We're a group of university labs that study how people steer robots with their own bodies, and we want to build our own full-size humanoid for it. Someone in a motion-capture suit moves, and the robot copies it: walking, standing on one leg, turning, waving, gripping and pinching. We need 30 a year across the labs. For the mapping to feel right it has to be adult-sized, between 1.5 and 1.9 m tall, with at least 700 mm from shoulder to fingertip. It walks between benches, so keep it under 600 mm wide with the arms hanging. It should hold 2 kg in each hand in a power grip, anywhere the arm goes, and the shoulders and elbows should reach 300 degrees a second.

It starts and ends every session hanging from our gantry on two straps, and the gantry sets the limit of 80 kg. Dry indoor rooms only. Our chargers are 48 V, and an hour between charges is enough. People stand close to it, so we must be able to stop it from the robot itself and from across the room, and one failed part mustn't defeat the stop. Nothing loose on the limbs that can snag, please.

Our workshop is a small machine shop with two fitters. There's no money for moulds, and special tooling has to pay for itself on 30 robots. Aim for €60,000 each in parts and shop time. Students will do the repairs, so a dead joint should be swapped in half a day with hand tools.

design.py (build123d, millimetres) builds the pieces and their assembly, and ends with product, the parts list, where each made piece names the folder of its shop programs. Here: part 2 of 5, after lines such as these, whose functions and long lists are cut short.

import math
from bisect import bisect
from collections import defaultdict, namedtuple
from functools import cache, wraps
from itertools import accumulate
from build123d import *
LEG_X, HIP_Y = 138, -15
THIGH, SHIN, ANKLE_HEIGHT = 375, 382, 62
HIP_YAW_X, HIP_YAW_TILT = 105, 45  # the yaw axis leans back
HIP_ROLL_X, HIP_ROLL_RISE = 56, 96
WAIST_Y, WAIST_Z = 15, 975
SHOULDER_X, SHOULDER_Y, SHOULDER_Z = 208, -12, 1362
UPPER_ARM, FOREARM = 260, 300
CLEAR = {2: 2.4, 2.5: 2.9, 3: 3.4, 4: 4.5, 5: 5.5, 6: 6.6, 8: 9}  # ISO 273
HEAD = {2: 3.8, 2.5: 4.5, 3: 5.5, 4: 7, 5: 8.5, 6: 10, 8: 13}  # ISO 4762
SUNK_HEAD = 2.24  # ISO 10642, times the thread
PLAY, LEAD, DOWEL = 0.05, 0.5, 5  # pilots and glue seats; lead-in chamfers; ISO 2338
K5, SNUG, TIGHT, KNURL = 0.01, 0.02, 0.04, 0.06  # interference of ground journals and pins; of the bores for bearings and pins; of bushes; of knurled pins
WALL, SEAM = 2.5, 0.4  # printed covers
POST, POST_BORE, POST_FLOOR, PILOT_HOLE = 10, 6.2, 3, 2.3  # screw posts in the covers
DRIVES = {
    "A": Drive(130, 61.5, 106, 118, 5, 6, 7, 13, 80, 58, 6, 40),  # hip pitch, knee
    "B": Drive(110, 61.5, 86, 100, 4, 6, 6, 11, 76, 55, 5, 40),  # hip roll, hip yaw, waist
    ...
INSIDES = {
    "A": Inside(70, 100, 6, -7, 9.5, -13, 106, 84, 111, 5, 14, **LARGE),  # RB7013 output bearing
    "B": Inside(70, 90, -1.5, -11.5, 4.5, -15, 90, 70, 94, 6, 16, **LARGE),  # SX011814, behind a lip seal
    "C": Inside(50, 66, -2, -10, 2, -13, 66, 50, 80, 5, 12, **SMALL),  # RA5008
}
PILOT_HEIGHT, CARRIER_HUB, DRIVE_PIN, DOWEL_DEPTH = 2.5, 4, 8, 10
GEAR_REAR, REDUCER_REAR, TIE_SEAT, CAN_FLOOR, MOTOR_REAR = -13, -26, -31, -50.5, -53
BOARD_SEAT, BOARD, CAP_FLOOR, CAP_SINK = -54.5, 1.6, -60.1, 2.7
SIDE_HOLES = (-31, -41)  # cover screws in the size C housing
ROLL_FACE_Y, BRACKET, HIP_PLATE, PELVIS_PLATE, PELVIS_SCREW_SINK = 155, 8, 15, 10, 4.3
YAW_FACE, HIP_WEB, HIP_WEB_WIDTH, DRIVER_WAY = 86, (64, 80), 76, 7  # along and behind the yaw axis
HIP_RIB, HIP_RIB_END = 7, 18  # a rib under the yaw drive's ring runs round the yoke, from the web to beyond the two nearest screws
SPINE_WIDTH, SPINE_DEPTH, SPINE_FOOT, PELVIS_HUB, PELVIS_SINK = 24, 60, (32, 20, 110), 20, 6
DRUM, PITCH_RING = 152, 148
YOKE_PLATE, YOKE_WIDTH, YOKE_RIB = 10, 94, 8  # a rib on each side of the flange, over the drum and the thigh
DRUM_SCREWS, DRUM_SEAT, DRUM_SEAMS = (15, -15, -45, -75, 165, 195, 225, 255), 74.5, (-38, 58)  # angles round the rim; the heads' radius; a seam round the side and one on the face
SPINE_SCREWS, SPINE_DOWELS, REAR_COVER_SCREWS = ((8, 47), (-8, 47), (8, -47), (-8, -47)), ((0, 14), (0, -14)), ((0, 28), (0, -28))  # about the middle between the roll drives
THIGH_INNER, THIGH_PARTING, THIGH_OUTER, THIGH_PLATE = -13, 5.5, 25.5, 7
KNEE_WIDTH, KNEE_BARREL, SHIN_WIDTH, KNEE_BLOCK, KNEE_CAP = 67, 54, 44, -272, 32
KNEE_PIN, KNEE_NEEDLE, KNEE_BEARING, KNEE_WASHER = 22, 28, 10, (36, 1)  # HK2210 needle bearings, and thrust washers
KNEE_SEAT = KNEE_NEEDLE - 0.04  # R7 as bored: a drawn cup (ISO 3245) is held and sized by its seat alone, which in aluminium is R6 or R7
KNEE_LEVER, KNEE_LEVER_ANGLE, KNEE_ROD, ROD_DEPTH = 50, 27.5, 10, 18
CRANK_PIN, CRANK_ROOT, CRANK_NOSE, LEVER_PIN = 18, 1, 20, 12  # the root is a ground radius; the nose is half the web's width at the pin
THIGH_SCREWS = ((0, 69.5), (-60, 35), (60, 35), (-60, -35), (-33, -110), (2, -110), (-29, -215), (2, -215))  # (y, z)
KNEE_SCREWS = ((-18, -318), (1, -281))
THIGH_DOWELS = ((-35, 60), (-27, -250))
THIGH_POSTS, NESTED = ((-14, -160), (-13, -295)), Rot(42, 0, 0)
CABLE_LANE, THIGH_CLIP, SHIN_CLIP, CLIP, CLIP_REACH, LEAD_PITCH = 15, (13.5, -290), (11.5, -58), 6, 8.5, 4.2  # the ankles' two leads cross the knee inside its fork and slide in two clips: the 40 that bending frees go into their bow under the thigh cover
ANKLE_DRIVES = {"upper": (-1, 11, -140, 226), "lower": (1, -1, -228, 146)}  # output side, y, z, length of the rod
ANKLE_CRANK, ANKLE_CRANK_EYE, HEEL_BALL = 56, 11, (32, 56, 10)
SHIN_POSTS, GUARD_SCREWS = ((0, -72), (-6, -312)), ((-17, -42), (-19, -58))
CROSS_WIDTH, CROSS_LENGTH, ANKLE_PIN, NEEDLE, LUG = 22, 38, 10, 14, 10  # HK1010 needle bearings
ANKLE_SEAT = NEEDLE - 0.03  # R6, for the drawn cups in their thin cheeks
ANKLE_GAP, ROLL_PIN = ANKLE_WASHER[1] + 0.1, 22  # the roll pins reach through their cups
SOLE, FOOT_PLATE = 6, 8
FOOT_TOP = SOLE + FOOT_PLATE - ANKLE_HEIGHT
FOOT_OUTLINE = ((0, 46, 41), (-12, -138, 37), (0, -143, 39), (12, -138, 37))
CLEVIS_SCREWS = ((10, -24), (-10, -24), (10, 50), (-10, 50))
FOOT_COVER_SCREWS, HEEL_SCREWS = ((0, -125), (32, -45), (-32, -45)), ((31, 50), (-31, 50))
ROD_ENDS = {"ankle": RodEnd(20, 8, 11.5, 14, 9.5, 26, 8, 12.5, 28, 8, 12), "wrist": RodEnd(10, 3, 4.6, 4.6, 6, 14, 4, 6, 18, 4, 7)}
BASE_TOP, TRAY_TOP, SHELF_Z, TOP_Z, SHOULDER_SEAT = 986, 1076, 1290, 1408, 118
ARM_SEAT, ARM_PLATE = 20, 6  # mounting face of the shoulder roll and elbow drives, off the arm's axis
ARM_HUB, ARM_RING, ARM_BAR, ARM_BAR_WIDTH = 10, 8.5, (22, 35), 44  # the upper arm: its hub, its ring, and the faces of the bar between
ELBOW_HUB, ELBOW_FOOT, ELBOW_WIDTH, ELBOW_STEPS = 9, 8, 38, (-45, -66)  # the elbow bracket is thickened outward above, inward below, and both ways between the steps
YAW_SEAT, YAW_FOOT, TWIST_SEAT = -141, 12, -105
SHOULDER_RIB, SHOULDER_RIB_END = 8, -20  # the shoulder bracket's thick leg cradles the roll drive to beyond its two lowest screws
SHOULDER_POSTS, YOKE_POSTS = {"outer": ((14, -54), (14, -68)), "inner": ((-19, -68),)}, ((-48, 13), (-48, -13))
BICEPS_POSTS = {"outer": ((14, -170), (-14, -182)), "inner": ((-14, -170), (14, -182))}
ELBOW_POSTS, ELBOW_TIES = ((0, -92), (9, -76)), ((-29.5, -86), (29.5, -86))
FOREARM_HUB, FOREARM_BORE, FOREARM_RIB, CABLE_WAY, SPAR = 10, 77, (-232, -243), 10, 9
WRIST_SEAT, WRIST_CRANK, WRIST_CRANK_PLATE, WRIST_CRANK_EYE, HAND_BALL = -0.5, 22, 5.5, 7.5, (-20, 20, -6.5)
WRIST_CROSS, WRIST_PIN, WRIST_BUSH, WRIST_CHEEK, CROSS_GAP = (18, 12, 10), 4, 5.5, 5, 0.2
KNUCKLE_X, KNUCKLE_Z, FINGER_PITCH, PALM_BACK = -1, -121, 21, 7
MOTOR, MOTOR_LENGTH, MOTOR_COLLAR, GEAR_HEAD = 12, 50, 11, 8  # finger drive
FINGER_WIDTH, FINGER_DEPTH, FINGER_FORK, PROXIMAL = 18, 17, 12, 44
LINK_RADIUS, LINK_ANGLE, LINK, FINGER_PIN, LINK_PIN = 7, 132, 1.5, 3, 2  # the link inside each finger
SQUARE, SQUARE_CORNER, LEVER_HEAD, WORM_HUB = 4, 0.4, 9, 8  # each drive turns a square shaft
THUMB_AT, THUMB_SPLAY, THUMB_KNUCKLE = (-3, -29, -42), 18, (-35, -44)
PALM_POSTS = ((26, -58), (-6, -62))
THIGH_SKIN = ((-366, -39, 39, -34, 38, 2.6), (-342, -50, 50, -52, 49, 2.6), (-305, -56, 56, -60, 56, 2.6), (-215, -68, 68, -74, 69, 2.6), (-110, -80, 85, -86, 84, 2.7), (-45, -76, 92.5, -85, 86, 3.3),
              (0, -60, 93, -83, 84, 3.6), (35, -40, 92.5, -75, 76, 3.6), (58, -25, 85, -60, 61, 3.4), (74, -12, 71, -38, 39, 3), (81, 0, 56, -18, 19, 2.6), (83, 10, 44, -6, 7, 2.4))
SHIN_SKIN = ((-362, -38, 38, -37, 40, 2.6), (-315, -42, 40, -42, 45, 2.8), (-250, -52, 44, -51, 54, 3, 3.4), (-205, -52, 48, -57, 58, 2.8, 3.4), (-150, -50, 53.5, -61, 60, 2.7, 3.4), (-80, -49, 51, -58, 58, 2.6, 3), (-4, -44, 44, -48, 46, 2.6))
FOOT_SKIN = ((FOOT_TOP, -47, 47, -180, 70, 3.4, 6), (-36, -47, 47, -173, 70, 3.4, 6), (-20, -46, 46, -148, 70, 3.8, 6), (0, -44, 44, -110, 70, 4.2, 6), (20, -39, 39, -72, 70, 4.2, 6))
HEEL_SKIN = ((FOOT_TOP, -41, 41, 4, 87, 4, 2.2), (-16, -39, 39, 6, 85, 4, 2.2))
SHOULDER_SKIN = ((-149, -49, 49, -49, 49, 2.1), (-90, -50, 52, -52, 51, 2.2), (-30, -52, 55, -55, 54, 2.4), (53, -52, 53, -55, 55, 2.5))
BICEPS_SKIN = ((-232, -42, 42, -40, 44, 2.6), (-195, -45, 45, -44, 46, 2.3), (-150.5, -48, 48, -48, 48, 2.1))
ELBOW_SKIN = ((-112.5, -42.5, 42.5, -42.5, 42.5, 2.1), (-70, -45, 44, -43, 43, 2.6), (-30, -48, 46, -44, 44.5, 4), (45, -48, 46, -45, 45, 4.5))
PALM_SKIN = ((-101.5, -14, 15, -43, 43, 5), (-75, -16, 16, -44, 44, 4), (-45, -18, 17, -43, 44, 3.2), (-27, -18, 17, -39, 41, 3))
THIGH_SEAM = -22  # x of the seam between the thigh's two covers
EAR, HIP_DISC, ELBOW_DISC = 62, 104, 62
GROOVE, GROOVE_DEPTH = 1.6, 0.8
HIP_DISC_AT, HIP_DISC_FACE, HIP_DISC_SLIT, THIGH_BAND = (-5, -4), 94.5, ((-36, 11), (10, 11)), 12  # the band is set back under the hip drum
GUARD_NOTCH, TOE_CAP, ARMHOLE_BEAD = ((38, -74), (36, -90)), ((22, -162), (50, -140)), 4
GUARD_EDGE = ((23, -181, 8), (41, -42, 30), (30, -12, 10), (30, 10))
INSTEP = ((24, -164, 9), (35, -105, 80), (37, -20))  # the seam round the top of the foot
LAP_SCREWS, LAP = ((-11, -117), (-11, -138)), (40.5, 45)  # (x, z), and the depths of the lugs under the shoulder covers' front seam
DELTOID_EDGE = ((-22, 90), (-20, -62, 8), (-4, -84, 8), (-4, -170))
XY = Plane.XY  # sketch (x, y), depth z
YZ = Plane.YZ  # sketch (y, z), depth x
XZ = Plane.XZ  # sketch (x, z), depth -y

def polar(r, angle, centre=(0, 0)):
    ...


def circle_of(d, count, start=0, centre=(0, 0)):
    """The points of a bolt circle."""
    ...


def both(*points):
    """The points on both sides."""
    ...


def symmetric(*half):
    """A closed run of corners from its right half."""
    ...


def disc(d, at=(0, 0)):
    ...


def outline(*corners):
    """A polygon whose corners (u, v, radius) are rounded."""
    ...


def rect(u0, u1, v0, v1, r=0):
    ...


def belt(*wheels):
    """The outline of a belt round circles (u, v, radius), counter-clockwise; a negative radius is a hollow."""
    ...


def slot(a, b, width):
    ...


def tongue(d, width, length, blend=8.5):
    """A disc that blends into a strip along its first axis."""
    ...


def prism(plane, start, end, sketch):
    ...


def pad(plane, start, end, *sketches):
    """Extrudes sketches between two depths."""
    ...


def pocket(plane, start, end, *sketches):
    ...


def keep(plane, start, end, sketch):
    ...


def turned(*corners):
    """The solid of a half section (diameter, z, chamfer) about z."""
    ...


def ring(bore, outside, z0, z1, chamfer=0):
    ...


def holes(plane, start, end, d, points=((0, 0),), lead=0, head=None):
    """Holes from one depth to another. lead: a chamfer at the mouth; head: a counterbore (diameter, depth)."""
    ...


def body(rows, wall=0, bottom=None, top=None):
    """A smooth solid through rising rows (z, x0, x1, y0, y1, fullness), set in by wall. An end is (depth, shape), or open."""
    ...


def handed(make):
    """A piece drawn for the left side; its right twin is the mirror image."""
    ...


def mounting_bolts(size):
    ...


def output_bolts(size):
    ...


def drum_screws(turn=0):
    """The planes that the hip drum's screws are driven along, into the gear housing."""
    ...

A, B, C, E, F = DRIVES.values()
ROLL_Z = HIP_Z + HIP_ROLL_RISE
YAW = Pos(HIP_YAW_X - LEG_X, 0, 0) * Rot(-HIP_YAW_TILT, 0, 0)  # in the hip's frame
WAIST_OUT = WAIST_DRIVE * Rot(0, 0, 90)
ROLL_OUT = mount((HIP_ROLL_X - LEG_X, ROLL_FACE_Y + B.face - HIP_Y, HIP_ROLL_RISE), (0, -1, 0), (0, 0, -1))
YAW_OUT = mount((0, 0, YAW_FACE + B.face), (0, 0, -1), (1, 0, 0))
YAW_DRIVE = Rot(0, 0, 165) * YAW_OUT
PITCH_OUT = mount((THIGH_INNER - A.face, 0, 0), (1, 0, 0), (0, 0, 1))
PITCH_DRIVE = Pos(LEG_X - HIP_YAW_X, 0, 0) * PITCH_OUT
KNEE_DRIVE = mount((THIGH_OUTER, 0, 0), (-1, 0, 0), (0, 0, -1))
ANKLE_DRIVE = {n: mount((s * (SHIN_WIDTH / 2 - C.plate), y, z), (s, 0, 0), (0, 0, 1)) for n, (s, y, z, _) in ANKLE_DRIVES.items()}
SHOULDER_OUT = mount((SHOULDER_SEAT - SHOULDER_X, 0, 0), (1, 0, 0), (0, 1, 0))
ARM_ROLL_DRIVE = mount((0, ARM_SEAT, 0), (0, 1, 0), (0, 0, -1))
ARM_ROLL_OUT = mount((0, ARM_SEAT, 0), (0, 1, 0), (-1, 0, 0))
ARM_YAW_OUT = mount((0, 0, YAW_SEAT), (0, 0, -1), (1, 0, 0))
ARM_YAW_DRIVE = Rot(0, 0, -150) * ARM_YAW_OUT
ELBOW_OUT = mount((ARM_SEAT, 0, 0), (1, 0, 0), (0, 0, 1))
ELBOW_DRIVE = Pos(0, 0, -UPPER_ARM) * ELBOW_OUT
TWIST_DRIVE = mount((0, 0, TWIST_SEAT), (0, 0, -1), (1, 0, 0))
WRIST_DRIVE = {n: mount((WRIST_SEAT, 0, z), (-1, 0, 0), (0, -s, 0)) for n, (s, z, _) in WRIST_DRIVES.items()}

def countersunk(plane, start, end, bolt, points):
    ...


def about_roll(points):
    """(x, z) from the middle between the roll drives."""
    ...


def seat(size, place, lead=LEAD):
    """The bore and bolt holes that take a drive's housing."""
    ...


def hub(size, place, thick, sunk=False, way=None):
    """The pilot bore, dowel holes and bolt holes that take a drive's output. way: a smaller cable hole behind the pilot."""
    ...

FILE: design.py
def make_servo_output(size):
    d = DRIVES[size]
    with BuildPart() as piece:
        add(turned((d.pilot - 4, d.face + PILOT_HEIGHT), (d.pilot - PLAY, d.face + PILOT_HEIGHT, LEAD), (d.pilot - PLAY, d.face), (d.flange, d.face), (d.flange, -7.9), (d.pilot - 4, -7.9)))
        holes(XY, d.face, d.face - 8, d.out_bolt, output_bolts(size))
    return piece.part


# ---------------------------------------------------------------- standard parts
def make_screw(kind, d, length):
    """The head's bearing face is z = 0, the shank points to -z; a countersunk or set screw ends at z = 0."""
    tip, key = [(d, -length, 0.12 * d), (0, -length)], {2.2: 1.3, 2.9: 1.8}.get(d, 0.8 * d)
    if kind == "Cap":
        top, section = d, [(HEAD[d], d, 0.1 * d), (HEAD[d], 0), (d, 0), *tip]
    elif kind == "Button":
        top, section = 0.55 * d, [(0.9 * d, 0.55 * d), (1.7 * d, 0.24 * d), (1.9 * d, 0.08 * d), (1.9 * d, 0), (d, 0), *tip]
    elif kind == "Countersunk":
        top, section = 0, [(SUNK_HEAD * d, 0), (d, -(SUNK_HEAD - 1) * d / 2), *tip]
    elif kind == "Tapping":
        top, section = 0.83 * d, [(1.9 * d, 0.83 * d, 0.3 * d), (1.9 * d, 0), (d, 0), (d, 0.8 * d - length), (0.2 * d, -length), (0, -length)]
    else:
        top, section = 0, [(d, 0), *tip]
    with BuildPart() as piece:
        add(turned((0, top), *section))
        with BuildSketch(XY.offset(top)):
            RegularPolygon((key if kind in ("Cap", "Tapping") else 0.5 * d) / 2, 6, major_radius=False)
        extrude(amount=-0.45 * d, mode=Mode.SUBTRACT)
    return piece.part


def make_pin(d, length):
    with BuildPart() as piece:
        add(ring(0, d, 0, length, d / 10))
    return piece.part


def make_middle_pin():
    """The fingertip turns on its smooth middle."""
    d, knurl, end = FINGER_PIN, FINGER_PIN + KNURL, (FINGER_WIDTH - GEAR_HEAD) / 2 - 0.5
    with BuildPart() as piece:
        add(turned((0, 0), (knurl, 0, 0.3), (knurl, end), (d, end), (d, FINGER_WIDTH - end), (knurl, FINGER_WIDTH - end), (knurl, FINGER_WIDTH, 0.3), (0, FINGER_WIDTH)))
    return piece.part


def make_nut(d, flats, height):
    with BuildPart() as piece:
        with BuildSketch():
            RegularPolygon(flats / 2, 6, major_radius=False)
            Circle(d / 2, mode=Mode.SUBTRACT)
        extrude(amount=height)
    return piece.part


def make_rod_end(kind):
    """The ball's centre is the origin, its bolt lies along x, and the shank points to -z."""
    r = ROD_ENDS[kind]
    with BuildPart() as piece:
        pad(YZ, -r.width / 2, r.width / 2, belt((0, 0, r.ring / 2), (0, -r.ring / 2 - 2, r.width / 2)))
        add(turned((0, -r.ring / 2), (r.width - 1, -r.ring / 2), (r.shank, -r.ring / 2 - 3), (r.shank, -r.length), (0, -r.length)))
        Sphere(r.ball / 2 + 0.03, rotation=(0, 90, 0), mode=Mode.SUBTRACT)
        holes(XY, -r.length, -r.length + r.engaged + 1.5, r.thread)
    return piece.part


def make_rod_ball(kind):
    r = ROD_ENDS[kind]
    with BuildPart() as piece:
        with BuildSketch(XZ):
            Circle(r.ball / 2)
            Rectangle(r.neck, 2 * r.reach)
            with Locations((0, r.reach - 0.5), (0, 0.5 - r.reach)):
                Rectangle(r.foot, 1)
            add(rect((r.bore + PLAY) / 2, r.ball, -r.reach, r.reach), mode=Mode.INTERSECT)
        revolve(axis=Axis.Z)
    return piece.part


def push_rod_section(kind, centres):
    r = ROD_ENDS[kind]
    length = centres - 2 * (r.length - r.engaged)
    return ((0, length), (r.thread, length, r.thread / 10), (r.thread, 0, r.thread / 10), (0, 0))


def make_push_rod(kind, centres):
    """Both ends are threaded for a rod end and its lock nut."""
    with BuildPart() as piece:
        add(turned(*push_rod_section(kind, centres)))
    return piece.part


# ---------------------------------------------------------------- covers: posts and bosses
def columns(plane, start, end, points, d=POST):
    return [prism(plane, start, end, disc(d, p)) for p in points]


def shell(rows, posts=(), **ends):
    """The hollow skin, with posts standing in its room."""
    room = body(rows, WALL, **ends)
    add(body(rows, **ends))
    add(room.cut(*posts) if posts else room, mode=Mode.SUBTRACT)


def post_holes(plane, foot, way, points):
    """Counterbored screw holes in posts that stand on depth foot and rise toward way."""
    holes(plane, foot + way * 200, foot, CLEAR[3], points, head=(POST_BORE, 200 - POST_FLOOR))


def half(side, x=0):
    """Keeps what lies on one side of a seam across x."""
    keep(YZ, x + side * SEAM / 2, x + side * 300, rect(-300, 300, -600, 1800))


# ---------------------------------------------------------------- pelvis and hip
def make_pelvis_spine():
    """The waist's hub, and a spine that drops under the belt to its foot on the pelvis plate."""
    (wide, thick, tall), end, w, under = SPINE_FOOT, ROLL_FACE_Y + B.face - PELVIS_PLATE, SPINE_WIDTH / 2, WAIST_Z - PELVIS_HUB
    front, high, low = end - thick, ROLL_Z + SPINE_DEPTH / 2, ROLL_Z - SPINE_DEPTH / 2
    with BuildPart() as piece:
        pad(XY, under, WAIST_Z, Pos(0, WAIST_Y) * Rot(0, 0, 90) * tongue(B.flange, SPINE_WIDTH, 45))
        pad(YZ, -w, w, outline((WAIST_Y + 20, WAIST_Z), (WAIST_Y + 58, WAIST_Z, 20), (WAIST_Y + 102, high, 12), (front, high, 10.5), (front, high + 12), (end, high + 12), (end, low - 12), (front, low - 12), (front, low, 10.5),
                               (WAIST_Y + 92, low, 25), (WAIST_Y + 48, under, 10.5), (WAIST_Y + 20, under)))
        pad(YZ, -wide / 2, wide / 2, rect(front, end, ROLL_Z - tall / 2, ROLL_Z + tall / 2))
        hub("B", WAIST_OUT, PELVIS_HUB, way=24)
        holes(Plane(WAIST_OUT), B.face + PELVIS_HUB, B.face + PELVIS_HUB - PELVIS_SINK, HEAD[B.out_bolt] + 1.5, output_bolts("B"))
        holes(XZ, -end, -front, 8, about_roll(SPINE_SCREWS))  # M8
        holes(XZ, -end, 9 - end, DOWEL, about_roll(SPINE_DOWELS), lead=0.3)
    return piece.part


def make_pelvis_plate():
    """Carries the two roll drives; their screws are sunk, under the spine's foot and the hip brackets."""
    seat_y = ROLL_FACE_Y + B.face
    with BuildPart() as piece:
        pad(XZ, -seat_y, PELVIS_PLATE - seat_y, slot((-HIP_ROLL_X, ROLL_Z), (HIP_ROLL_X, ROLL_Z), B.outside + 2))
        for x in (HIP_ROLL_X, -HIP_ROLL_X):
            plane = Plane((x, seat_y, ROLL_Z), (0, 0, 1), (0, -1, 0))
            holes(plane, 0, INSIDES["B"].nose + 0.5, B.spigot, lead=LEAD)
            holes(plane, 0, PELVIS_PLATE, B.flange + 2)
            holes(plane, PELVIS_PLATE, 0, CLEAR[B.bolt], mounting_bolts("B"), head=(7.5, PELVIS_SCREW_SINK))
        holes(XZ, -seat_y, PELVIS_PLATE - seat_y, CLEAR[8], about_roll(SPINE_SCREWS))
        holes(XZ, -seat_y, PELVIS_PLATE - seat_y, DOWEL, about_roll(SPINE_DOWELS))
        holes(XZ, -seat_y, PELVIS_PLATE - seat_y, 3, about_roll(REAR_COVER_SCREWS))  # M3
    return piece.part


def make_pelvis_cover():
    seat_y, reach, tall = ROLL_FACE_Y + B.face, HIP_ROLL_X + B.outside / 2 + 0.5, B.outside / 2 + 0.5
    screws = about_roll(REAR_COVER_SCREWS)

    def block(w):
        solid = prism(XZ, -seat_y - B.length - 7.5 - w, -seat_y, outline(*symmetric((40 + w / 2, ROLL_Z - 80 - w, 30 + w), (reach + w, ROLL_Z - 36 - w / 2, 40 + w), (reach + w, ROLL_Z + tall + w, 44 + w))))
        return solid.fillet(26 + w, solid.faces().sort_by(Axis.Y)[-1].edges())

    with BuildPart() as piece:
        add(block(WALL))
        add(block(0).cut(*columns(XZ, -seat_y, -seat_y - 80, screws)), mode=Mode.SUBTRACT)
        post_holes(XZ, -seat_y, -1, screws)
        pocket(XZ, -seat_y - 55, -seat_y - 80, *(slot((x - 22, ROLL_Z + z), (x + 22, ROLL_Z + z), 4) for x in (HIP_ROLL_X, -HIP_ROLL_X) for z in (-24, -14, 14, 24)))  # vents
    return piece.part


@handed
def make_hip_bracket():
    """From the roll drive's output round the yaw drive to its seat."""
    face, x, w, low, high = ROLL_FACE_Y - HIP_Y, HIP_YAW_X - LEG_X, HIP_WEB_WIDTH / 2, YAW_FACE + 1, YAW_FACE + B.face
    sin, cos = math.sin(math.radians(HIP_YAW_TILT)), math.cos(math.radians(HIP_YAW_TILT))
    leaning = lambda back, up: (back * cos + up * sin, up * cos - back * sin)
    meeting = lambda back, y: leaning(back, (y - back * cos) / sin)
    inner, outer = meeting(HIP_WEB[0], face - HIP_PLATE), meeting(HIP_WEB[1], face)
    plate = belt((0, 0, B.outside / 2 + 2), (w, HIP_WEB[1], 0), (-w, HIP_WEB[1], 0))
    rib = outline((-65, HIP_RIB_END), (65, HIP_RIB_END), (w - 6, HIP_WEB[0]), (-65, HIP_WEB[0]))  # its outer corner clears the thigh cover
    with BuildPart() as piece:
        pad(YZ, x - w, x + w, outline(leaning(HIP_WEB[1], low), outer, (face, inner[1] + 8), (face - HIP_PLATE, inner[1] + 8), (*inner, 8.2), (*leaning(HIP_WEB[0], high), 8.2), leaning(HIP_WEB[0] - 14, high), leaning(HIP_WEB[0] - 14, low)))
        pad(Plane(YAW), low, high, plate)
        pad(Plane(YAW), low - HIP_RIB, low, (plate & rib) - disc(B.outside + 1))
        pad(XZ, -face, HIP_PLATE - face, belt((HIP_ROLL_X - LEG_X, HIP_ROLL_RISE, B.flange / 2), (x - w, outer[1], 0), (x + w, outer[1], 0), (x + w, inner[1] + 18, 0)))
        holes(Plane(YAW), low, high, B.spigot)
        holes(Plane(YAW * YAW_DRIVE), high - low, 0, CLEAR[B.bolt], mounting_bolts("B"), head=(7.5, high - low - B.plate))
        hub("B", ROLL_OUT, HIP_PLATE)
        holes(XZ, 0, -face / 2, DRIVER_WAY, [(HIP_ROLL_X - LEG_X + B.out_circle / 2, HIP_ROLL_RISE)])  # the driver passes the ring to the outermost screw
    return piece.part


def make_hip_yoke():
    x, w, under = PITCH_DRIVE.position.X, YOKE_WIDTH / 2, YAW_FACE - BRACKET
    rib_foot = math.sqrt((DRUM / 2 + 1.5) ** 2 - (w - YOKE_RIB) ** 2)
    with BuildPart() as piece:
        pad(YZ, -B.flange / 2, B.flange / 2, outline(*symmetric((w, YAW_FACE), (w, rib_foot - YOKE_RIB / 2, 2), (w - YOKE_RIB, rib_foot), (w - YOKE_RIB, under, 5.2))))
        keep(XY, 0, YAW_FACE, rect(-B.flange / 2, B.flange / 2, -w, w, 15))
        pad(YZ, x, x + YOKE_PLATE, belt((0, 0, PITCH_RING / 2), (w, YAW_FACE, 0), (-w, YAW_FACE, 0)))
        holes(Plane(PITCH_DRIVE), 0, YOKE_PLATE, A.spigot, lead=LEAD)
        holes(Plane(PITCH_DRIVE), YOKE_PLATE, 0, CLEAR[A.bolt], mounting_bolts("A"), head=(HEAD[A.bolt] + 1, YOKE_PLATE - A.plate))
        hub("B", YAW_OUT, BRACKET, sunk=True, way=24)
    return piece.part


def make_hip_drum():
    """The cover of the hip pitch drive, about z; its rim stands on the yoke."""
    with BuildPart() as piece:
        with BuildSketch(XZ):
            add(outline((0, -71), (48, -71, 30), (72, -50, 30), (DRUM / 2, -22, 80), (DRUM / 2, 0), (0, 0)))
        revolve(axis=Axis.Z)
        room = Solid.revolve(XZ * outline((0, -68.5), (47, -68.5, 27.5), (69.6, -48.7, 27.5), (DRUM / 2 - WALL, -21.8, 77.5), (DRUM / 2 - WALL, 0), (0, 0)), 360, Axis.Z)
        add(room.cut(*(prism(plane, A.outside / 2 + PLAY, DRUM, disc(POST)) for plane in drum_screws())), mode=Mode.SUBTRACT)
        for plane in drum_screws():
            holes(plane, DRUM, A.outside / 2, CLEAR[3], head=(POST_BORE, DRUM - DRUM_SEAT))
        side, face = DRUM_SEAMS
        add([ring(DRUM - 6.6, DRUM, side - 0.8, side + 0.8), ring(face - 3, face, -71, -70.2)], mode=Mode.SUBTRACT)
        pocket(XZ, -50, -90, rect(-9, 9, -62, 1))  # cable way
    return piece.part


# ---------------------------------------------------------------- thigh and knee
def knee_lever(bend):
    """(y, z) of the knee's crank pin and lever pin from their axes."""
    return polar(KNEE_LEVER, KNEE_LEVER_ANGLE + bend - 90)


def clip_screw(at):
    return (at[0] + CLIP_REACH, at[1])


@cache
def thigh_frame():
    barrel, floor, lid, fork = (0, -THIGH, KNEE_BARREL / 2), THIGH_INNER + THIGH_PLATE, THIGH_OUTER - A.plate, SHIN_WIDTH / 2 + KNEE_WASHER[1] + 0.1
    with BuildPart() as piece:
        pad(YZ, THIGH_INNER, THIGH_OUTER, belt((0, 0, PITCH_RING / 2), (-90, -110, -50), barrel, (67, -103, -40)))
        pad(YZ, -KNEE_WIDTH / 2, KNEE_WIDTH / 2, belt(barrel, (17, KNEE_BLOCK - 10, 10), (-20.5, KNEE_BLOCK - 10, 10)))
        pocket(YZ, floor, lid, disc(A.outside), rect(8, 90, -THIGH, -22, 6.5), slot((-15, -50), (-15, -90), 14))  # crank room, ways of the rod and the cable
        pocket(YZ, -fork, fork, outline((-50, -THIGH - 40), (60, -THIGH - 40), (60, 70 - THIGH), (-6, 70 - THIGH, 7), (-6, 36 - THIGH, 7), (-50, 30 - THIGH)))
        pocket(YZ, floor - 4, lid + 4, outline((-28, -76, 6.5), (-3, -76, 6.5), (-3, -145, 6.5), (-26, -145, 6.5)), outline((-25, -175, 6.5), (-3, -175, 6.5), (-3, -262, 6.5), (-21, -262, 6.5)))
        hub("A", PITCH_OUT, THIGH_PLATE, sunk=True)
        seat("A", KNEE_DRIVE)
        for s in (1, -1):
            holes(YZ, s * KNEE_WIDTH / 2, s * fork, KNEE_SEAT, [barrel[:2]], lead=LEAD)
        holes(YZ, -40, 40, 8.5, THIGH_POSTS)
        holes(YZ, THIGH_PARTING - 8.5, THIGH_PARTING + 8.5, DOWEL, THIGH_DOWELS)
    return piece.part


@handed
def make_thigh_inner():
    with BuildPart() as piece:
        add(thigh_frame())
        split(bisect_by=YZ.offset(THIGH_PARTING), keep=Keep.BOTTOM)
        holes(YZ, THIGH_PARTING, THIGH_INNER, 4, THIGH_SCREWS + KNEE_SCREWS)  # M4
    return piece.part


@handed
def make_thigh_outer():
    with BuildPart() as piece:
        add(thigh_frame())
        split(bisect_by=YZ.offset(THIGH_PARTING), keep=Keep.TOP)
        holes(YZ, THIGH_PARTING, KNEE_WIDTH / 2, CLEAR[4], THIGH_SCREWS + KNEE_SCREWS)
        pocket(YZ, THIGH_PARTING, THIGH_OUTER, slot((-15, -96), (-15, -122), 14), slot((16, -212), (16, -246), 13))  # cable ways
        holes(YZ, THIGH_OUTER - A.plate, KNEE_WIDTH / 2, 3, [clip_screw(THIGH_CLIP)])  # M3
    return piece.part


def make_knee_crank(stock=0):
    """Web and pin are one piece of tempered steel. stock: what the mill leaves round the pin, and as a step at its root, for the grinder."""
    top, pin = A.face + THIGH_PLATE, (0, KNEE_LEVER)
    with BuildPart() as piece:
        pad(XY, A.face, top, belt((0, 0, A.flange / 2 - 2), (CRANK_NOSE - 10, KNEE_LEVER + 2, 10), (10 - CRANK_NOSE, KNEE_LEVER + 2, 10)))
        pad(XY, top, top + KNEE_ROD + 0.5, disc(CRANK_PIN + stock, pin))
        if stock:
            pad(XY, top, top + stock, disc(CRANK_PIN + 2 * CRANK_ROOT, pin))
        else:
            root = piece.edges().filter_by(GeomType.CIRCLE).filter_by(lambda edge: abs(edge.radius - CRANK_PIN / 2) < 0.01).sort_by(Axis.Z)[0]
            fillet(root, CRANK_ROOT)
            chamfer(piece.edges().sort_by(Axis.Z)[-1], 0.3)
        hub("A", Location(), THIGH_PLATE, sunk=True)
    return piece.part


def make_knee_rod():
    """Lies in its sketch (y, z) from the lever pin up."""
    blend, side = 25, ROD_DEPTH / 2 + 25
    with BuildPart() as piece:
        pad(YZ, -KNEE_ROD / 2, KNEE_ROD / 2, belt((0, 0, 12), (side, 20, -blend), (side, THIGH - 26, -blend), (0, THIGH, 14), (-side, THIGH - 26, -blend), (-side, 20, -blend)))
        holes(YZ, KNEE_ROD / 2, -KNEE_ROD / 2, LEVER_PIN + 2, lead=0.3)
        holes(YZ, KNEE_ROD / 2, -KNEE_ROD / 2, CRANK_PIN + 2, [(0, THIGH)], lead=0.3)
    return piece.part


def knee_pin_section(stock=0):
    """stock: what the lathe leaves on the journal for the grinder."""
    end, journal = KNEE_WIDTH / 2 + 0.3, KNEE_PIN + K5 + stock
    return ((14, end + 2, LEAD), (KNEE_CAP, end + 2, LEAD), (KNEE_CAP, end), (journal, end), (journal, -end, LEAD + stock / 2), (6, -end), (6, 14 - end), (14, 14 - end))


def make_knee_pin():
    with BuildPart() as piece:
        add(turned(*knee_pin_section()))  # M6 in its end
    return piece.part


def knee_cap_section():
    return ((CLEAR[6], 0), (KNEE_CAP, 0), (KNEE_CAP, 4, 1), (CLEAR[6], 4, (SUNK_HEAD * 6 - CLEAR[6]) / 2))


def make_knee_cap():
    with BuildPart() as piece:
        add(turned(*knee_cap_section()))
    return piece.part


@cache
def thigh_shell():
    faces = ((THIGH_INNER, THIGH_OUTER), (-KNEE_WIDTH / 2, KNEE_WIDTH / 2))
    posts = [c for p, (inner, outer) in zip(THIGH_POSTS, faces) for c in columns(YZ, inner, -120, [p], 12) + columns(YZ, outer, 120, [p], 12)]
    drum_room = outline((37, 100), (-100, 100), (-100, -112), (37, -78, 34))
    with BuildPart() as piece:
        shell(THIGH_SKIN, posts)
        pocket(XZ, -120, 120, drum_room)
        add(prism(XZ, -120, 120, Pos(-1, -THIGH_BAND) * drum_room & rect(-120, 120, -200, -40)) - body(THIGH_SKIN, GROOVE_DEPTH), mode=Mode.SUBTRACT)
        pocket(YZ, -100, 100, outline((-70, -THIGH), (-70, 42 - THIGH), (-28, 34 - THIGH, 20), (-6, 10 - THIGH, 8), (76, 137 - THIGH), (100, 137 - THIGH), (100, -THIGH)))  # the knee's fold
    return piece.part, faces


@handed
def make_thigh_cover():
    """Drawn leaning, as it lies across the printer's chamber."""
    skin, faces = thigh_shell()
    with BuildPart() as piece:
        add(skin)
        keep(XZ, -120, 120, rect(THIGH_SEAM, 120, -400, 100))
        pocket(YZ, THIGH_INNER, -30, disc(13, THIGH_POSTS[0]))
        add(YZ.location * Pos(*HIP_DISC_AT) * turned((0, HIP_DISC_FACE), (HIP_DISC, HIP_DISC_FACE, 3), (HIP_DISC, 60), (0, 60)) - body(THIGH_SKIN, 1))
        pocket(YZ, HIP_DISC_FACE - GROOVE_DEPTH, HIP_DISC_FACE, slot(*HIP_DISC_SLIT, 3))
        for p, (inner, outer) in zip(THIGH_POSTS, faces):
            pad(YZ, inner + 0.3, outer, disc(8, p))
            holes(YZ, inner, inner + 13, PILOT_HOLE, [p])
        add(NESTED * piece.part, mode=Mode.REPLACE)
    return piece.part


@handed
def make_thigh_inner_cover():
    skin, faces = thigh_shell()
    with BuildPart() as piece:
        add(skin)
        half(-1, THIGH_SEAM - SEAM / 2)
        pad(YZ, THIGH_INNER, -30, disc(12, THIGH_POSTS[0]))
        for p, (inner, _) in zip(THIGH_POSTS, faces):
            post_holes(YZ, inner, -1, [p])
    return piece.part


# ---------------------------------------------------------------- shin, ankle and foot
@handed
def make_shin():
    w, lever = SHIN_WIDTH / 2, knee_lever(0)
    upper, lower = ((y, z, C.outside / 2 + 4) for _, y, z, _ in ANKLE_DRIVES.values())
    with BuildPart() as piece:
        pad(YZ, -w, w, belt((0, 0, KNEE_BARREL / 2), lower, (-94, -345, -80), (0, -SHIN, 14), (94, -350, -80), lower, (45.5, -188, -14), upper, (52, -82, -20), (*lever, 13)))
        for place in ANKLE_DRIVE.values():
            holes(Plane(place), C.plate - SHIN_WIDTH, 0, C.outside + 1)
            seat("C", place)
        holes(YZ, w, -w, KNEE_PIN - SNUG, lead=LEAD)
        pocket(XZ, -9, -60, rect(-KNEE_ROD / 2 - 0.5, KNEE_ROD / 2 + 0.5, -94, -16.5, 4.2))  # way of the knee rod
        pocket(XZ, -KNEE_PIN / 2 - 2.5, -60, rect(-KNEE_ROD / 2 - 0.5, KNEE_ROD / 2 + 0.5, -30, 40))
        pocket(YZ, CABLE_LANE, w, outline((60, 40), (6, 40), (19, 0, 40), (6, -26, 12), (6, -92, 6.5), (60, -92)))  # the cable's lane, round the hub
        pocket(YZ, -w, 8, outline((-21, -21, 5.5), (3, -21, 5.5), (3, -63, 5.5), (-23, -63, 5.5)), outline((-24, -70, 5.5), (-7, -70, 5.5), (-7, -95, 5.5), (-26, -103, 5.5)))
        holes(YZ, -w, CABLE_LANE, LEVER_PIN - SNUG, [lever], lead=LEAD)
        holes(YZ, CABLE_LANE, KNEE_ROD / 2, 3, [clip_screw(SHIN_CLIP)])  # M3
        pocket(YZ, -w, w, outline((-23, -277, 5.5), (27, -277, 5.5), (12, -303, 5.5), (-11, -303, 5.5)))
        pocket(XZ, -30, 30, rect(-CROSS_WIDTH / 2 - ANKLE_GAP, CROSS_WIDTH / 2 + ANKLE_GAP, -SHIN - 30, 36 - SHIN, 6.5))
        holes(YZ, w, -w, ANKLE_SEAT, [(0, -SHIN)], lead=LEAD)
        for s in (1, -1):
            holes(YZ, s * w, s * (w - 10), 3, SHIN_POSTS)  # M3
        holes(YZ, w, w - 10, 3, GUARD_SCREWS)  # M3
    return piece.part


def make_ankle_crank():
    top = HEEL_BALL[0] + ROD_ENDS["ankle"].reach - (SHIN_WIDTH / 2 - C.plate)
    with BuildPart() as piece:
        pad(XY, C.face, top + ANKLE_CRANK_EYE, belt((0, 0, 26), (16, 28.5, -6.5), (0, ANKLE_CRANK, 8.5), (-16, 28.5, -6.5)))
        pocket(XY, C.face + 7, top + ANKLE_CRANK_EYE, rect(-30, 30, -30, 26.5))
        pocket(XY, C.face, top, rect(-30, 30, 34.5, 70))
        hub("C", Location(), 7, sunk=True)
        holes(XY, top, top + ANKLE_CRANK_EYE, ROD_ENDS["ankle"].bore, [(0, ANKLE_CRANK)])  # M8
    return piece.part


def make_ankle_cross():
    w, l = CROSS_WIDTH / 2, CROSS_LENGTH / 2
    with BuildPart() as piece:
        pad(YZ, -w, w, rect(-l, l, -10, 10, 3))
        holes(YZ, w, -w, ANKLE_PIN - SNUG, lead=LEAD)
        for s in (1, -1):
            holes(XZ, s * l, s * (l - LUG), ANKLE_PIN - SNUG, lead=LEAD)
    return piece.part


def make_ankle_clevis():
    inner, (ball_x, ball_y, ball_z) = CROSS_LENGTH / 2 + ANKLE_GAP, HEEL_BALL
    outer, w = inner + LUG, ball_x - ROD_ENDS["ankle"].reach
    with BuildPart() as piece:
        pad(YZ, -w, w, outline((-outer, FOOT_TOP), (ball_y + 8, FOOT_TOP), (ball_y + 8, ball_z + 8, 7.9), (ball_y - 8, ball_z + 8, 7.9), (ball_y - 8, -30, 5.5), (outer, -30, 5.5), (outer, 11), (inner, 11),
                               (inner, -34, 6.5), (-inner, -34, 6.5), (-inner, 11), (-outer, 11)))
        for s in (1, -1):
            pocket(YZ, s * 11, s * w, rect(-40, outer + 6, -22, 20))
        holes(XZ, outer, -outer, ANKLE_SEAT, lead=LEAD)
        holes(XZ, -outer, -ball_y - 8, ANKLE_PIN + 0.5)  # the rear pin goes in here
        for s in (1, -1):
            holes(YZ, s * w, s * (w - 16), ROD_ENDS["ankle"].bore, [(ball_y, ball_z)])  # M8
        holes(XY, FOOT_TOP, FOOT_TOP + 12, 5, CLEVIS_SCREWS)  # M5
    return piece.part


def make_foot_plate():
    under = FOOT_TOP - FOOT_PLATE
    with BuildPart() as piece:
        pad(XY, under, FOOT_TOP, belt(*FOOT_OUTLINE))
        pocket(XY, under + 3, FOOT_TOP, *(rect(x, x + 24, -145, -58, 8) for x in (10, -34)), *(slot((x, -26), (x, 34), 13) for x in (30, -30)), slot((-16, 73), (16, 73), 13))
        countersunk(XY, under, FOOT_TOP, 5, CLEVIS_SCREWS)
        holes(XY, under, FOOT_TOP, CLEAR[3], FOOT_COVER_SCREWS + HEEL_SCREWS, head=(6.5, FOOT_PLATE - POST_FLOOR))
    return piece.part


def make_sole():
    with BuildPart() as piece:
        pad(XY, 0, SOLE, belt(*FOOT_OUTLINE))
        holes(XY, 0, SOLE, 7, FOOT_COVER_SCREWS + HEEL_SCREWS)  # the screws come out through the sole
        holes(XY, 0, SOLE, 12, CLEVIS_SCREWS)
    return piece.part


def make_foot_cover():
    with BuildPart() as piece:
        shell(FOOT_SKIN, columns(XY, FOOT_TOP, 10, FOOT_COVER_SCREWS[:1], 8) + [prism(XY, FOOT_TOP, FOOT_TOP + 14, slot((x, y), (1.5 * x, y), 8)) for x, y in FOOT_COVER_SCREWS[1:]])
        keep(YZ, -60, 60, outline((-200, FOOT_TOP - 1), (0, FOOT_TOP - 1), (-6, -4, 6), (-62, 8, 15), (-76, 17), (-200, 17)))
        instep = [outline(*symmetric(*((x + grow, y - grow * (k == 0), *r) for k, (x, y, *r) in enumerate(INSTEP)))) for grow in (1.6, 0)]
        add(prism(XY, FOOT_TOP + 6, 30, (instep[0] - instep[1]).face()) - body(FOOT_SKIN, 0.8), mode=Mode.SUBTRACT)
        for s in (1, -1):
            add(prism(XY, FOOT_TOP + 1, 0, slot(*((s * x, y) for x, y in TOE_CAP), GROOVE)) - body(FOOT_SKIN, 0.6), mode=Mode.SUBTRACT)
        holes(XY, FOOT_TOP, FOOT_TOP + 11, PILOT_HOLE, FOOT_COVER_SCREWS)
    return piece.part


def make_heel_cap():
    w = HEEL_BALL[0] - ROD_ENDS["ankle"].reach + 0.6
    with BuildPart() as piece:
        shell(HEEL_SKIN, columns(XY, FOOT_TOP, 0, HEEL_SCREWS, 8), top=(16, "flat"))
        pocket(XY, FOOT_TOP - 1, 0, rect(-60, 60, 0, 22), rect(-w, w, 0, HEEL_BALL[1] + 8.6))
        holes(XY, FOOT_TOP, FOOT_TOP + 11, PILOT_HOLE, HEEL_SCREWS)
    return piece.part


def guard_zone(gap):
    return prism(XZ, 20, 100, outline(*symmetric(*((x + gap, z - gap * (k == 0), *r) for k, (x, z, *r) in enumerate(GUARD_EDGE)))))


@cache
def shin_shell():
    w = SHIN_WIDTH / 2
    with BuildPart() as piece:
        shell(SHIN_SKIN, columns(YZ, w, 70, SHIN_POSTS) + columns(YZ, -w, -70, SHIN_POSTS))
        keep(YZ, -70, 70, outline((-80, -8), (-30, -8, 10), (-12, -16, 8), (11, -13, 4), (50, -128, 20), (37, -165, 20), (25, -300, 40), (8, -SHIN), (-80, -SHIN)))
        add(guard_zone(1.5), mode=Mode.SUBTRACT)
        for s, y, z, _ in ANKLE_DRIVES.values():  # ways of the cranks
            pocket(YZ, s * 10, s * 70, outline((y + 10, z + 27, 12), (y + 10, z - 24, 12), (y + 50, z - 58), (y + 70, z), (y + 50, z + 58)))
        for s in (1, -1):
            post_holes(YZ, s * w, s, SHIN_POSTS)
    return piece.part


@handed
def make_shin_outer_cover():
    with BuildPart() as piece:
        add(shin_shell())
        half(1)
    return piece.part


@handed
def make_shin_inner_cover():
    with BuildPart() as piece:
        add(shin_shell())
        half(-1)
    return piece.part


@handed
def make_shin_guard():
    w = SHIN_WIDTH / 2
    with BuildPart() as piece:
        add(guard_zone(0) & body(SHIN_SKIN, -1))
        pocket(XY, -8, 20, rect(-60, 60, -90, 0))
        add(body(SHIN_SKIN, WALL - 1).cut(prism(YZ, w, w + POST_FLOOR, rect(-80, 0, -66, -34))), mode=Mode.SUBTRACT)
        pad(YZ, w, w + POST_FLOOR, outline((-21, -34), (-21, -66), (-12, -66, 3), (-10, -34, 3)))
        pocket(XZ, 20, 100, *(slot(*((s * x, z) for x, z in GUARD_NOTCH), 8) for s in (1, -1)))
        holes(YZ, w, w + POST_FLOOR, CLEAR[3], GUARD_SCREWS)
    return piece.part

# ---------------------------------------------------------------- shoulder and arm
def make_shoulder_yoke():
    face, back = SHOULDER_SEAT + C.face - SHOULDER_X, ARM_SEAT + C.face
    r = C.flange / 2 - 2
    with BuildPart() as piece:
        pad(YZ, face, face + BRACKET, belt((0, 0, r), (back + BRACKET, -r, 0), (back + BRACKET, r, 0)))
        pad(XZ, -back, -back - BRACKET, belt((0, 0, r), (face, r, 0), (face, -r, 0)))
        hub("C", SHOULDER_OUT, BRACKET)
        hub("C", ARM_ROLL_OUT, BRACKET, sunk=True)
        holes(XZ, -back - BRACKET, -back, 3, YOKE_POSTS)  # M3
        pocket(XZ, -back, -back - BRACKET, slot((-60, 0), (-40, 0), 10))  # cable way
    return piece.part


def make_shoulder_cap():
    back = ARM_SEAT + C.face
    rows = ((-58, -52, 52, -52, 52, 2.2), (-30, -54, 54, -54, 54, 2.3), (52, -52, 52, -53, 53, 2.3))
    posts = [(y, x) for x, y in YOKE_POSTS]
    with BuildPart() as piece:  # drawn along z, which lies outward
        shell(rows, columns(XZ, -back - BRACKET, -70, posts), top=(52, "dome"))
        keep(XZ, -back - 0.5, -70, rect(-60, 60, -70, 70))
        post_holes(XZ, -back - BRACKET, -1, posts)
    return piece.part


def make_shoulder_bracket():
    """Carries the roll drive in its ring and the yaw drive, from behind, under its foot."""
    under, back = YAW_SEAT - MOTOR_REAR, ARM_SEAT + C.plate
    foot = under + YAW_FOOT
    plate = belt((0, 0, C.outside / 2), *reversed(left := [(-32, foot - 1, 0), (-32, foot, 0), (-31.5, foot + 6.5, -6.5)]), *((-u, *rest) for u, *rest in left))
    with BuildPart() as piece:
        pad(XZ, -ARM_SEAT, -back, plate)
        pad(XZ, SHOULDER_RIB - ARM_SEAT, -ARM_SEAT, (plate & rect(-40, 40, under, SHOULDER_RIB_END)) - disc(C.outside + 1))
        pad(XY, under, under + YAW_FOOT, disc(C.outside + 2))
        seat("C", ARM_ROLL_DRIVE)
        holes(XY, under, under + C.length + MOTOR_REAR + 0.5, INSIDES["C"].board + 6.2, lead=LEAD)
        holes(XY, under, under + YAW_FOOT, CLEAR[C.bolt], circle_of(C.circle, C.count))
        pocket(XY, under, under + YAW_FOOT, *(Rot(0, 0, a) * rect(-9, 9, -50, -22, 3.2) for a in (60, -60)), disc(29, (0, -3)))  # the socket, left or right; cable way
        holes(XZ, -back, SHOULDER_RIB - ARM_SEAT, 3, both(*SHOULDER_POSTS["outer"], *SHOULDER_POSTS["inner"]))  # M3
    return piece.part


def shoulder_part(which):
    way, back = (1 if which == "outer" else -1), ARM_SEAT + C.plate
    turn = Plane(ARM_YAW_DRIVE * XZ.location)
    bosses = columns(turn, C.outside / 2, 70, [(0, z) for z in SIDE_HOLES], 9) + columns(XZ, LAP[1], 70, LAP_SCREWS, 9) if which == "inner" else []
    with BuildPart() as piece:
        shell(SHOULDER_SKIN, columns(XZ, -back, -80, SHOULDER_POSTS[which]) + bosses, top=(52, "dome"))
        keep(XZ, -80, 80, outline(*((x + way * SEAM / 2, *rest) for x, *rest in DELTOID_EDGE), (way * 90, -170), (way * 90, 90)))
        pocket(XZ, -ARM_SEAT - C.face + 1, -80, outline((-80, -62), (16, -45, 46), (64, -20), (64, 80), (-80, 80)))  # the yoke swings here
        holes(Plane(ARM_ROLL_DRIVE), REDUCER_REAR, MOTOR_REAR - SEAM, C.outside + 2 * SEAM)
        post_holes(XZ, -back, -1, SHOULDER_POSTS[which])
        if bosses:
            post_holes(turn, C.outside / 2, 1, [(0, z) for z in SIDE_HOLES])
            holes(XZ, 70, LAP[1], 2.6, LAP_SCREWS, head=(4.8, 70 - LAP[1] - 1.5))
        else:
            seam = DELTOID_EDGE[-1][0]
            for x, z in LAP_SCREWS:
                pad(XZ, *LAP, rect(x - 3.5, seam + 8, z - 4, z + 4, 2))
                pad(XZ, LAP[1], LAP[1] + 3.7, rect(seam + 1, seam + 8, z - 4, z + 4, 2))
            holes(XZ, *LAP, 1.7, LAP_SCREWS)
    return piece.part


@handed
def make_deltoid_cover():
    return shoulder_part("outer")


@handed
def make_armpit_cover():
    return shoulder_part("inner")


def make_upper_arm():
    face, x, w, seat_plane = YAW_SEAT - C.face, ARM_SEAT, ARM_BAR_WIDTH / 2, Plane(ELBOW_DRIVE)
    with BuildPart() as piece:
        pad(XY, face - ARM_HUB, face, tongue(C.flange - 2, 2 * w, ARM_BAR[1]))
        pad(YZ, x, x + ARM_RING, belt((0, -UPPER_ARM, C.outside / 2 + 0.8), (w + 20, 48 - UPPER_ARM, -20), (w, face - 47, 0), (-w, face - 47, 0), (-w - 20, 48 - UPPER_ARM, -20)))
        pad(YZ, *ARM_BAR, outline(*symmetric((w, face - ARM_HUB), (w, 56 - UPPER_ARM, 6), (0, 38 - UPPER_ARM, 10))))
        holes(seat_plane, 0, INSIDES["C"].nose + 0.5, C.spigot, lead=LEAD)
        holes(seat_plane, 0, ARM_RING, C.flange + 2)
        holes(seat_plane, ARM_RING, 0, CLEAR[C.bolt], mounting_bolts("C"), head=(HEAD[C.bolt] + 0.5, ARM_RING - C.plate))
        hub("C", ARM_YAW_OUT, ARM_HUB)
        holes(YZ, *ARM_BAR, 3, BICEPS_POSTS["outer"] + BICEPS_POSTS["inner"])  # M3
    return piece.part


def biceps_part(which):
    way, foot = (1, ARM_BAR[1]) if which == "outer" else (-1, ARM_BAR[0])
    with BuildPart() as piece:
        shell(BICEPS_SKIN, columns(YZ, foot, way * 70, BICEPS_POSTS[which]))
        half(way)
        if way < 0:
            pad(YZ, foot, -1, *(disc(POST, p) for p in BICEPS_POSTS[which]))
        pocket(YZ, -70, 70, outline((-70, -163), (-46, -163, 6), (-18, -184, 20), (-12, -211, 8), (20, -215, 30), (46, -236), (-70, -236)))  # the forearm folds in here
        post_holes(YZ, foot, way, BICEPS_POSTS[which])
    return piece.part


@handed
def make_biceps_outer_cover():
    return biceps_part("outer")


@handed
def make_biceps_inner_cover():
    return biceps_part("inner")


def make_elbow_bracket():
    x, w, (high, low), seat_plane = ARM_SEAT + C.face, ELBOW_WIDTH / 2, ELBOW_STEPS, Plane(TWIST_DRIVE)
    side = belt((0, 0, C.flange / 2 - 1), (-2.5, low + 4, 20), (-w, TWIST_SEAT, 0), (w, TWIST_SEAT, 0), (2.5, low + 4, 20))
    with BuildPart() as piece:
        pad(YZ, x, x + ELBOW_HUB, side & rect(-40, 40, low, 40))
        pad(YZ, E.outside / 2 + 0.5, x + ARM_PLATE, side & outline(*symmetric((30, TWIST_SEAT), (30, high - 10), (6, high, 10))))
        pad(XY, TWIST_SEAT - ELBOW_FOOT, TWIST_SEAT, tongue(E.outside + 7, ELBOW_WIDTH, x + ARM_PLATE))
        hub("C", ELBOW_OUT, ELBOW_HUB, sunk=True)
        holes(seat_plane, 0, ELBOW_FOOT, E.spigot)
        holes(seat_plane, ELBOW_FOOT, 0, CLEAR[E.bolt], mounting_bolts("E"), head=(HEAD[E.bolt] + 0.3, ELBOW_FOOT - E.plate))
        pocket(YZ, E.outside / 2, x + ELBOW_HUB, slot((0, high - 8), (0, low + 3), 11))  # cable way
        holes(YZ, x + ARM_PLATE, E.outside / 2, 3, ELBOW_POSTS + ((-ELBOW_POSTS[1][0], ELBOW_POSTS[1][1]),))  # M3
    return piece.part


@cache
def elbow_shell():
    foot = ARM_SEAT + C.face + ARM_PLATE
    with BuildPart() as piece:
        shell(ELBOW_SKIN, columns(YZ, foot, 70, ELBOW_POSTS) + columns(YZ, -70, 70, ELBOW_TIES, 9), top=(45, "barrel"))
        pocket(YZ, -70, 70, outline((-70, -76), (-40, -76), (-24, -38, 25), (-32, 0, 30), (-24, 26, 25), (8, 36, 28), (34, 20, 20), (46, 0), (70, 0), (70, 70), (-70, 70)))
        pocket(YZ, ARM_SEAT - C.length - 1, 34, outline((-70, -64), (0, -30), (70, -4), (70, 70), (-70, 70)))
        for s in (1, -1):  # the round panels on the cheeks
            add(prism(YZ, s * 40, s * 60, disc(ELBOW_DISC - 4) - disc(ELBOW_DISC - 7)) - body(ELBOW_SKIN, 0.9), mode=Mode.SUBTRACT)
        post_holes(YZ, foot, 1, ELBOW_POSTS)
    return piece.part


@handed
def make_elbow_outer_cover():
    with BuildPart() as piece:
        add(elbow_shell())
        keep(YZ, 0, 70, rect(-70, 70, -150, 70))
        holes(YZ, 0, 12, PILOT_HOLE, ELBOW_TIES)
    return piece.part


@handed
def make_elbow_inner_cover():
    with BuildPart() as piece:
        add(elbow_shell())
        keep(YZ, 0, -70, rect(-70, 70, -150, 70))
        post_holes(YZ, 0, -1, ELBOW_TIES)
    return piece.part


def make_forearm_frame():
    face, front, back = TWIST_SEAT - E.face, WRIST_SEAT - F.plate, WRIST_SEAT - F.plate + SPAR
    under, rib = face - FOREARM_HUB, FOREARM_BORE / 2 - 1.5
    gap, fork = WRIST_CROSS[1] / 2 + CROSS_GAP, WRIST_CROSS[1] / 2 + CROSS_GAP + WRIST_CHEEK
    with BuildPart() as piece:
        pad(XY, under, face, disc(FOREARM_BORE - 0.4))
        pad(YZ, front, back, outline(*symmetric((36, under + 1), (36, under), (27, under, 5.5), (22, -150, 30), (22, -216, 8), (rib, -226, 3), (rib, -249, 3), (fork, -262, 8), (fork, 26 - FOREARM))))
        pad(XZ, -fork, fork, belt((0, -FOREARM, 5.5), (5.5, 30 - FOREARM, 0), (-5.5, 30 - FOREARM, 0)))
        pocket(YZ, -10, 10, rect(-gap, gap, -FOREARM - 12, 21 - FOREARM, 3.2), rect(-7, 7, under - 15, under, 5.5))
        for place in WRIST_DRIVE.values():
            holes(Plane(place), WRIST_SEAT - back, 0, F.outside + 0.6)
            seat("F", place)
        hub("E", TWIST_DRIVE, FOREARM_HUB, way=CABLE_WAY)
        holes(XY, under, under - 6, CABLE_WAY)
        holes(XZ, fork, -fork, WRIST_BUSH, [(0, -FOREARM)])
        middle = face - FOREARM_HUB / 2
        for s in (1, -1):
            holes(YZ, s * FOREARM_BORE / 2, s * (FOREARM_BORE / 2 - 11), 3, [(0, middle)])  # M3
            holes(XZ, s * FOREARM_BORE / 2, s * (FOREARM_BORE / 2 - 11), 3, [(0, middle)] + [(0, z) for z in FOREARM_RIB])  # M3
    return piece.part


FOREARM_SKIN = ((18 - FOREARM, 80), (TWIST_SEAT - E.face + 0.5, 85))  # (z, diameter)


def forearm_screws():
    """A half cover's screws: the plane each is driven along, its place there, and the depth it seats on."""
    middle, hub_radius = TWIST_SEAT - E.face - FOREARM_HUB / 2, FOREARM_BORE / 2 - 0.2
    return [(Plane(XY.origin, (0, -1, 0), (-1, 0, 0)), (0, middle), hub_radius), (XZ, (0, middle), hub_radius), *((XZ, (0, z), FOREARM_BORE / 2 - 1.5) for z in FOREARM_RIB)]


@handed
def make_forearm_cover():
    """Two of these halves meet on the diagonal."""
    (low, narrow), (high, wide) = FOREARM_SKIN
    with BuildPart() as piece:
        add(turned((narrow - 4, low), (narrow, low, 0.6), (wide, high, 0.6), (FOREARM_BORE, high, LEAD), (FOREARM_BORE, high - 12), (wide - 5, high - 16)))
        keep(XY, low, high, Rot(0, 0, 45) * rect(-60, -SEAM / 4, -60, 60))
        for plane, point, foot in forearm_screws():
            pad(plane, foot, foot + 1.8, disc(9, point))
            holes(plane, 50, foot - 1, CLEAR[3], [point], head=(POST_BORE, 50 - foot - 1.8))
    return piece.part


def make_wrist_crank():
    with BuildPart() as piece:
        pad(XY, F.face, F.face + WRIST_CRANK_PLATE, belt((0, 0, F.flange / 2 + 1), (0, WRIST_CRANK, 4.5)))
        pad(XY, F.face + WRIST_CRANK_PLATE, F.face + WRIST_CRANK_EYE, disc(6.5, (0, WRIST_CRANK)))  # holds the rod clear of the other crank
        holes(XY, F.face, F.face + WRIST_CRANK_PLATE, F.pilot)
        holes(XY, F.face + WRIST_CRANK_PLATE, F.face, CLEAR[F.out_bolt], output_bolts("F"), head=(5, CAP_SINK))
        holes(XY, F.face + WRIST_CRANK_EYE, F.face, 3, [(0, WRIST_CRANK)])  # M3
    return piece.part


def make_wrist_cross():
    x, y, z = (v / 2 for v in WRIST_CROSS)
    with BuildPart() as piece:
        pad(XZ, -y, y, rect(-x, x, -z, z, 2))
        holes(XZ, y, -y, WRIST_PIN - K5, lead=0.3)
        for s in (1, -1):
            holes(YZ, s * x, s * (x - WRIST_CHEEK), WRIST_PIN - K5, lead=0.3)
    return piece.part


# ---------------------------------------------------------------- hand
FINGER_Y = [(k - 1.5) * FINGER_PITCH for k in range(4)]
BAR = (KNUCKLE_Z + MOTOR_COLLAR, KNUCKLE_Z + MOTOR_COLLAR + 8)
THUMB_LUG = (THUMB_AT[1] + MOTOR_COLLAR, THUMB_AT[1] + MOTOR_COLLAR + 8)


@handed
def make_palm_frame():
    inner, (ball_x, ball_y, ball_z) = WRIST_CROSS[0] / 2 + CROSS_GAP, HAND_BALL
    outer, bar, back = inner + WRIST_CHEEK, ball_y - ROD_ENDS["wrist"].reach, PALM_BACK + 4
    with BuildPart() as piece:
        pad(YZ, PALM_BACK, back, outline(*symmetric((14, -25), (14, -27.5, 6), (32, -46, 15), (33.5, BAR[1], 3.2), (40, BAR[1]), (40, BAR[0]))))
        pad(XY, *BAR, rect(-14, 13, -43, 43, 5))
        pad(XZ, -THUMB_LUG[0], -THUMB_LUG[1], rect(THUMB_AT[0] - 8.5, PALM_BACK, THUMB_AT[2] - 8.5, THUMB_AT[2] + 8.5))
        pad(YZ, -outer, outer, belt((0, 0, 4.8), (-4.8, -25, 0), (4.8, -25, 0)))
        pocket(XZ, -6, 6, rect(-inner, inner, -17, 10, 3.2))
        pad(XY, -25, -20, rect(-outer, outer, -14, 14))
        pad(XZ, -4.8, 4.8, rect(ball_x, -outer, ball_z - 3.5, ball_z + 3.5))
        pad(XZ, -bar, bar, disc(7, (ball_x, ball_z)))
        holes(YZ, -outer, outer, WRIST_BUSH)
        for s in (1, -1):
            holes(XZ, s * bar, s * (bar - 10), 3, [(ball_x, ball_z)])  # M3
        holes(XY, *BAR, MOTOR, [(KNUCKLE_X, y) for y in FINGER_Y], lead=0.3)
        holes(XZ, -THUMB_LUG[0], -THUMB_LUG[1], MOTOR, [(THUMB_AT[0], THUMB_AT[2])], lead=0.3)
        holes(YZ, 13, KNUCKLE_X, 3, [(y, sum(BAR) / 2) for y in FINGER_Y])  # M3 set screws
        holes(YZ, back, THUMB_AT[0], 3, [(sum(THUMB_LUG) / 2, THUMB_AT[2])])
        holes(YZ, back, PALM_BACK, 8.5, PALM_POSTS)
    return piece.part


@cache
def palm_shell():
    posts = columns(YZ, PALM_BACK + 4, 40, PALM_POSTS, 11) + columns(YZ, PALM_BACK, -40, PALM_POSTS, 11)
    with BuildPart() as piece:
        shell(PALM_SKIN, posts)
        pocket(XZ, 19, 60, rect(-30, 8, -70, -20, 4))  # the thumb swings here
    return piece.part


@handed
def make_hand_back():
    with BuildPart() as piece:
        add(palm_shell())
        keep(YZ, PALM_BACK + SEAM, 40, rect(-60, 60, -120, 0))
        pad(YZ, PALM_BACK + 0.3, PALM_BACK + 4, *(disc(8, p) for p in PALM_POSTS))
        holes(YZ, PALM_BACK, PALM_BACK + 7.5, PILOT_HOLE, PALM_POSTS)
    return piece.part


@handed
def make_palm_cover():
    with BuildPart() as piece:
        add(palm_shell())
        keep(YZ, PALM_BACK, -40, rect(-60, 60, -120, 0))
        post_holes(YZ, PALM_BACK, -1, PALM_POSTS)
    return piece.part


def link_points():
    """(y, z) of the link's pins from the knuckle and from the middle joint. A finger hangs along -z and curls toward -y."""
    along, across = polar(LINK_RADIUS, LINK_ANGLE)
    return (-across, -along), (across, -along)


def square(grow=0):
    w = (SQUARE + grow) / 2
    return rect(-w, w, -w, w, SQUARE_CORNER)
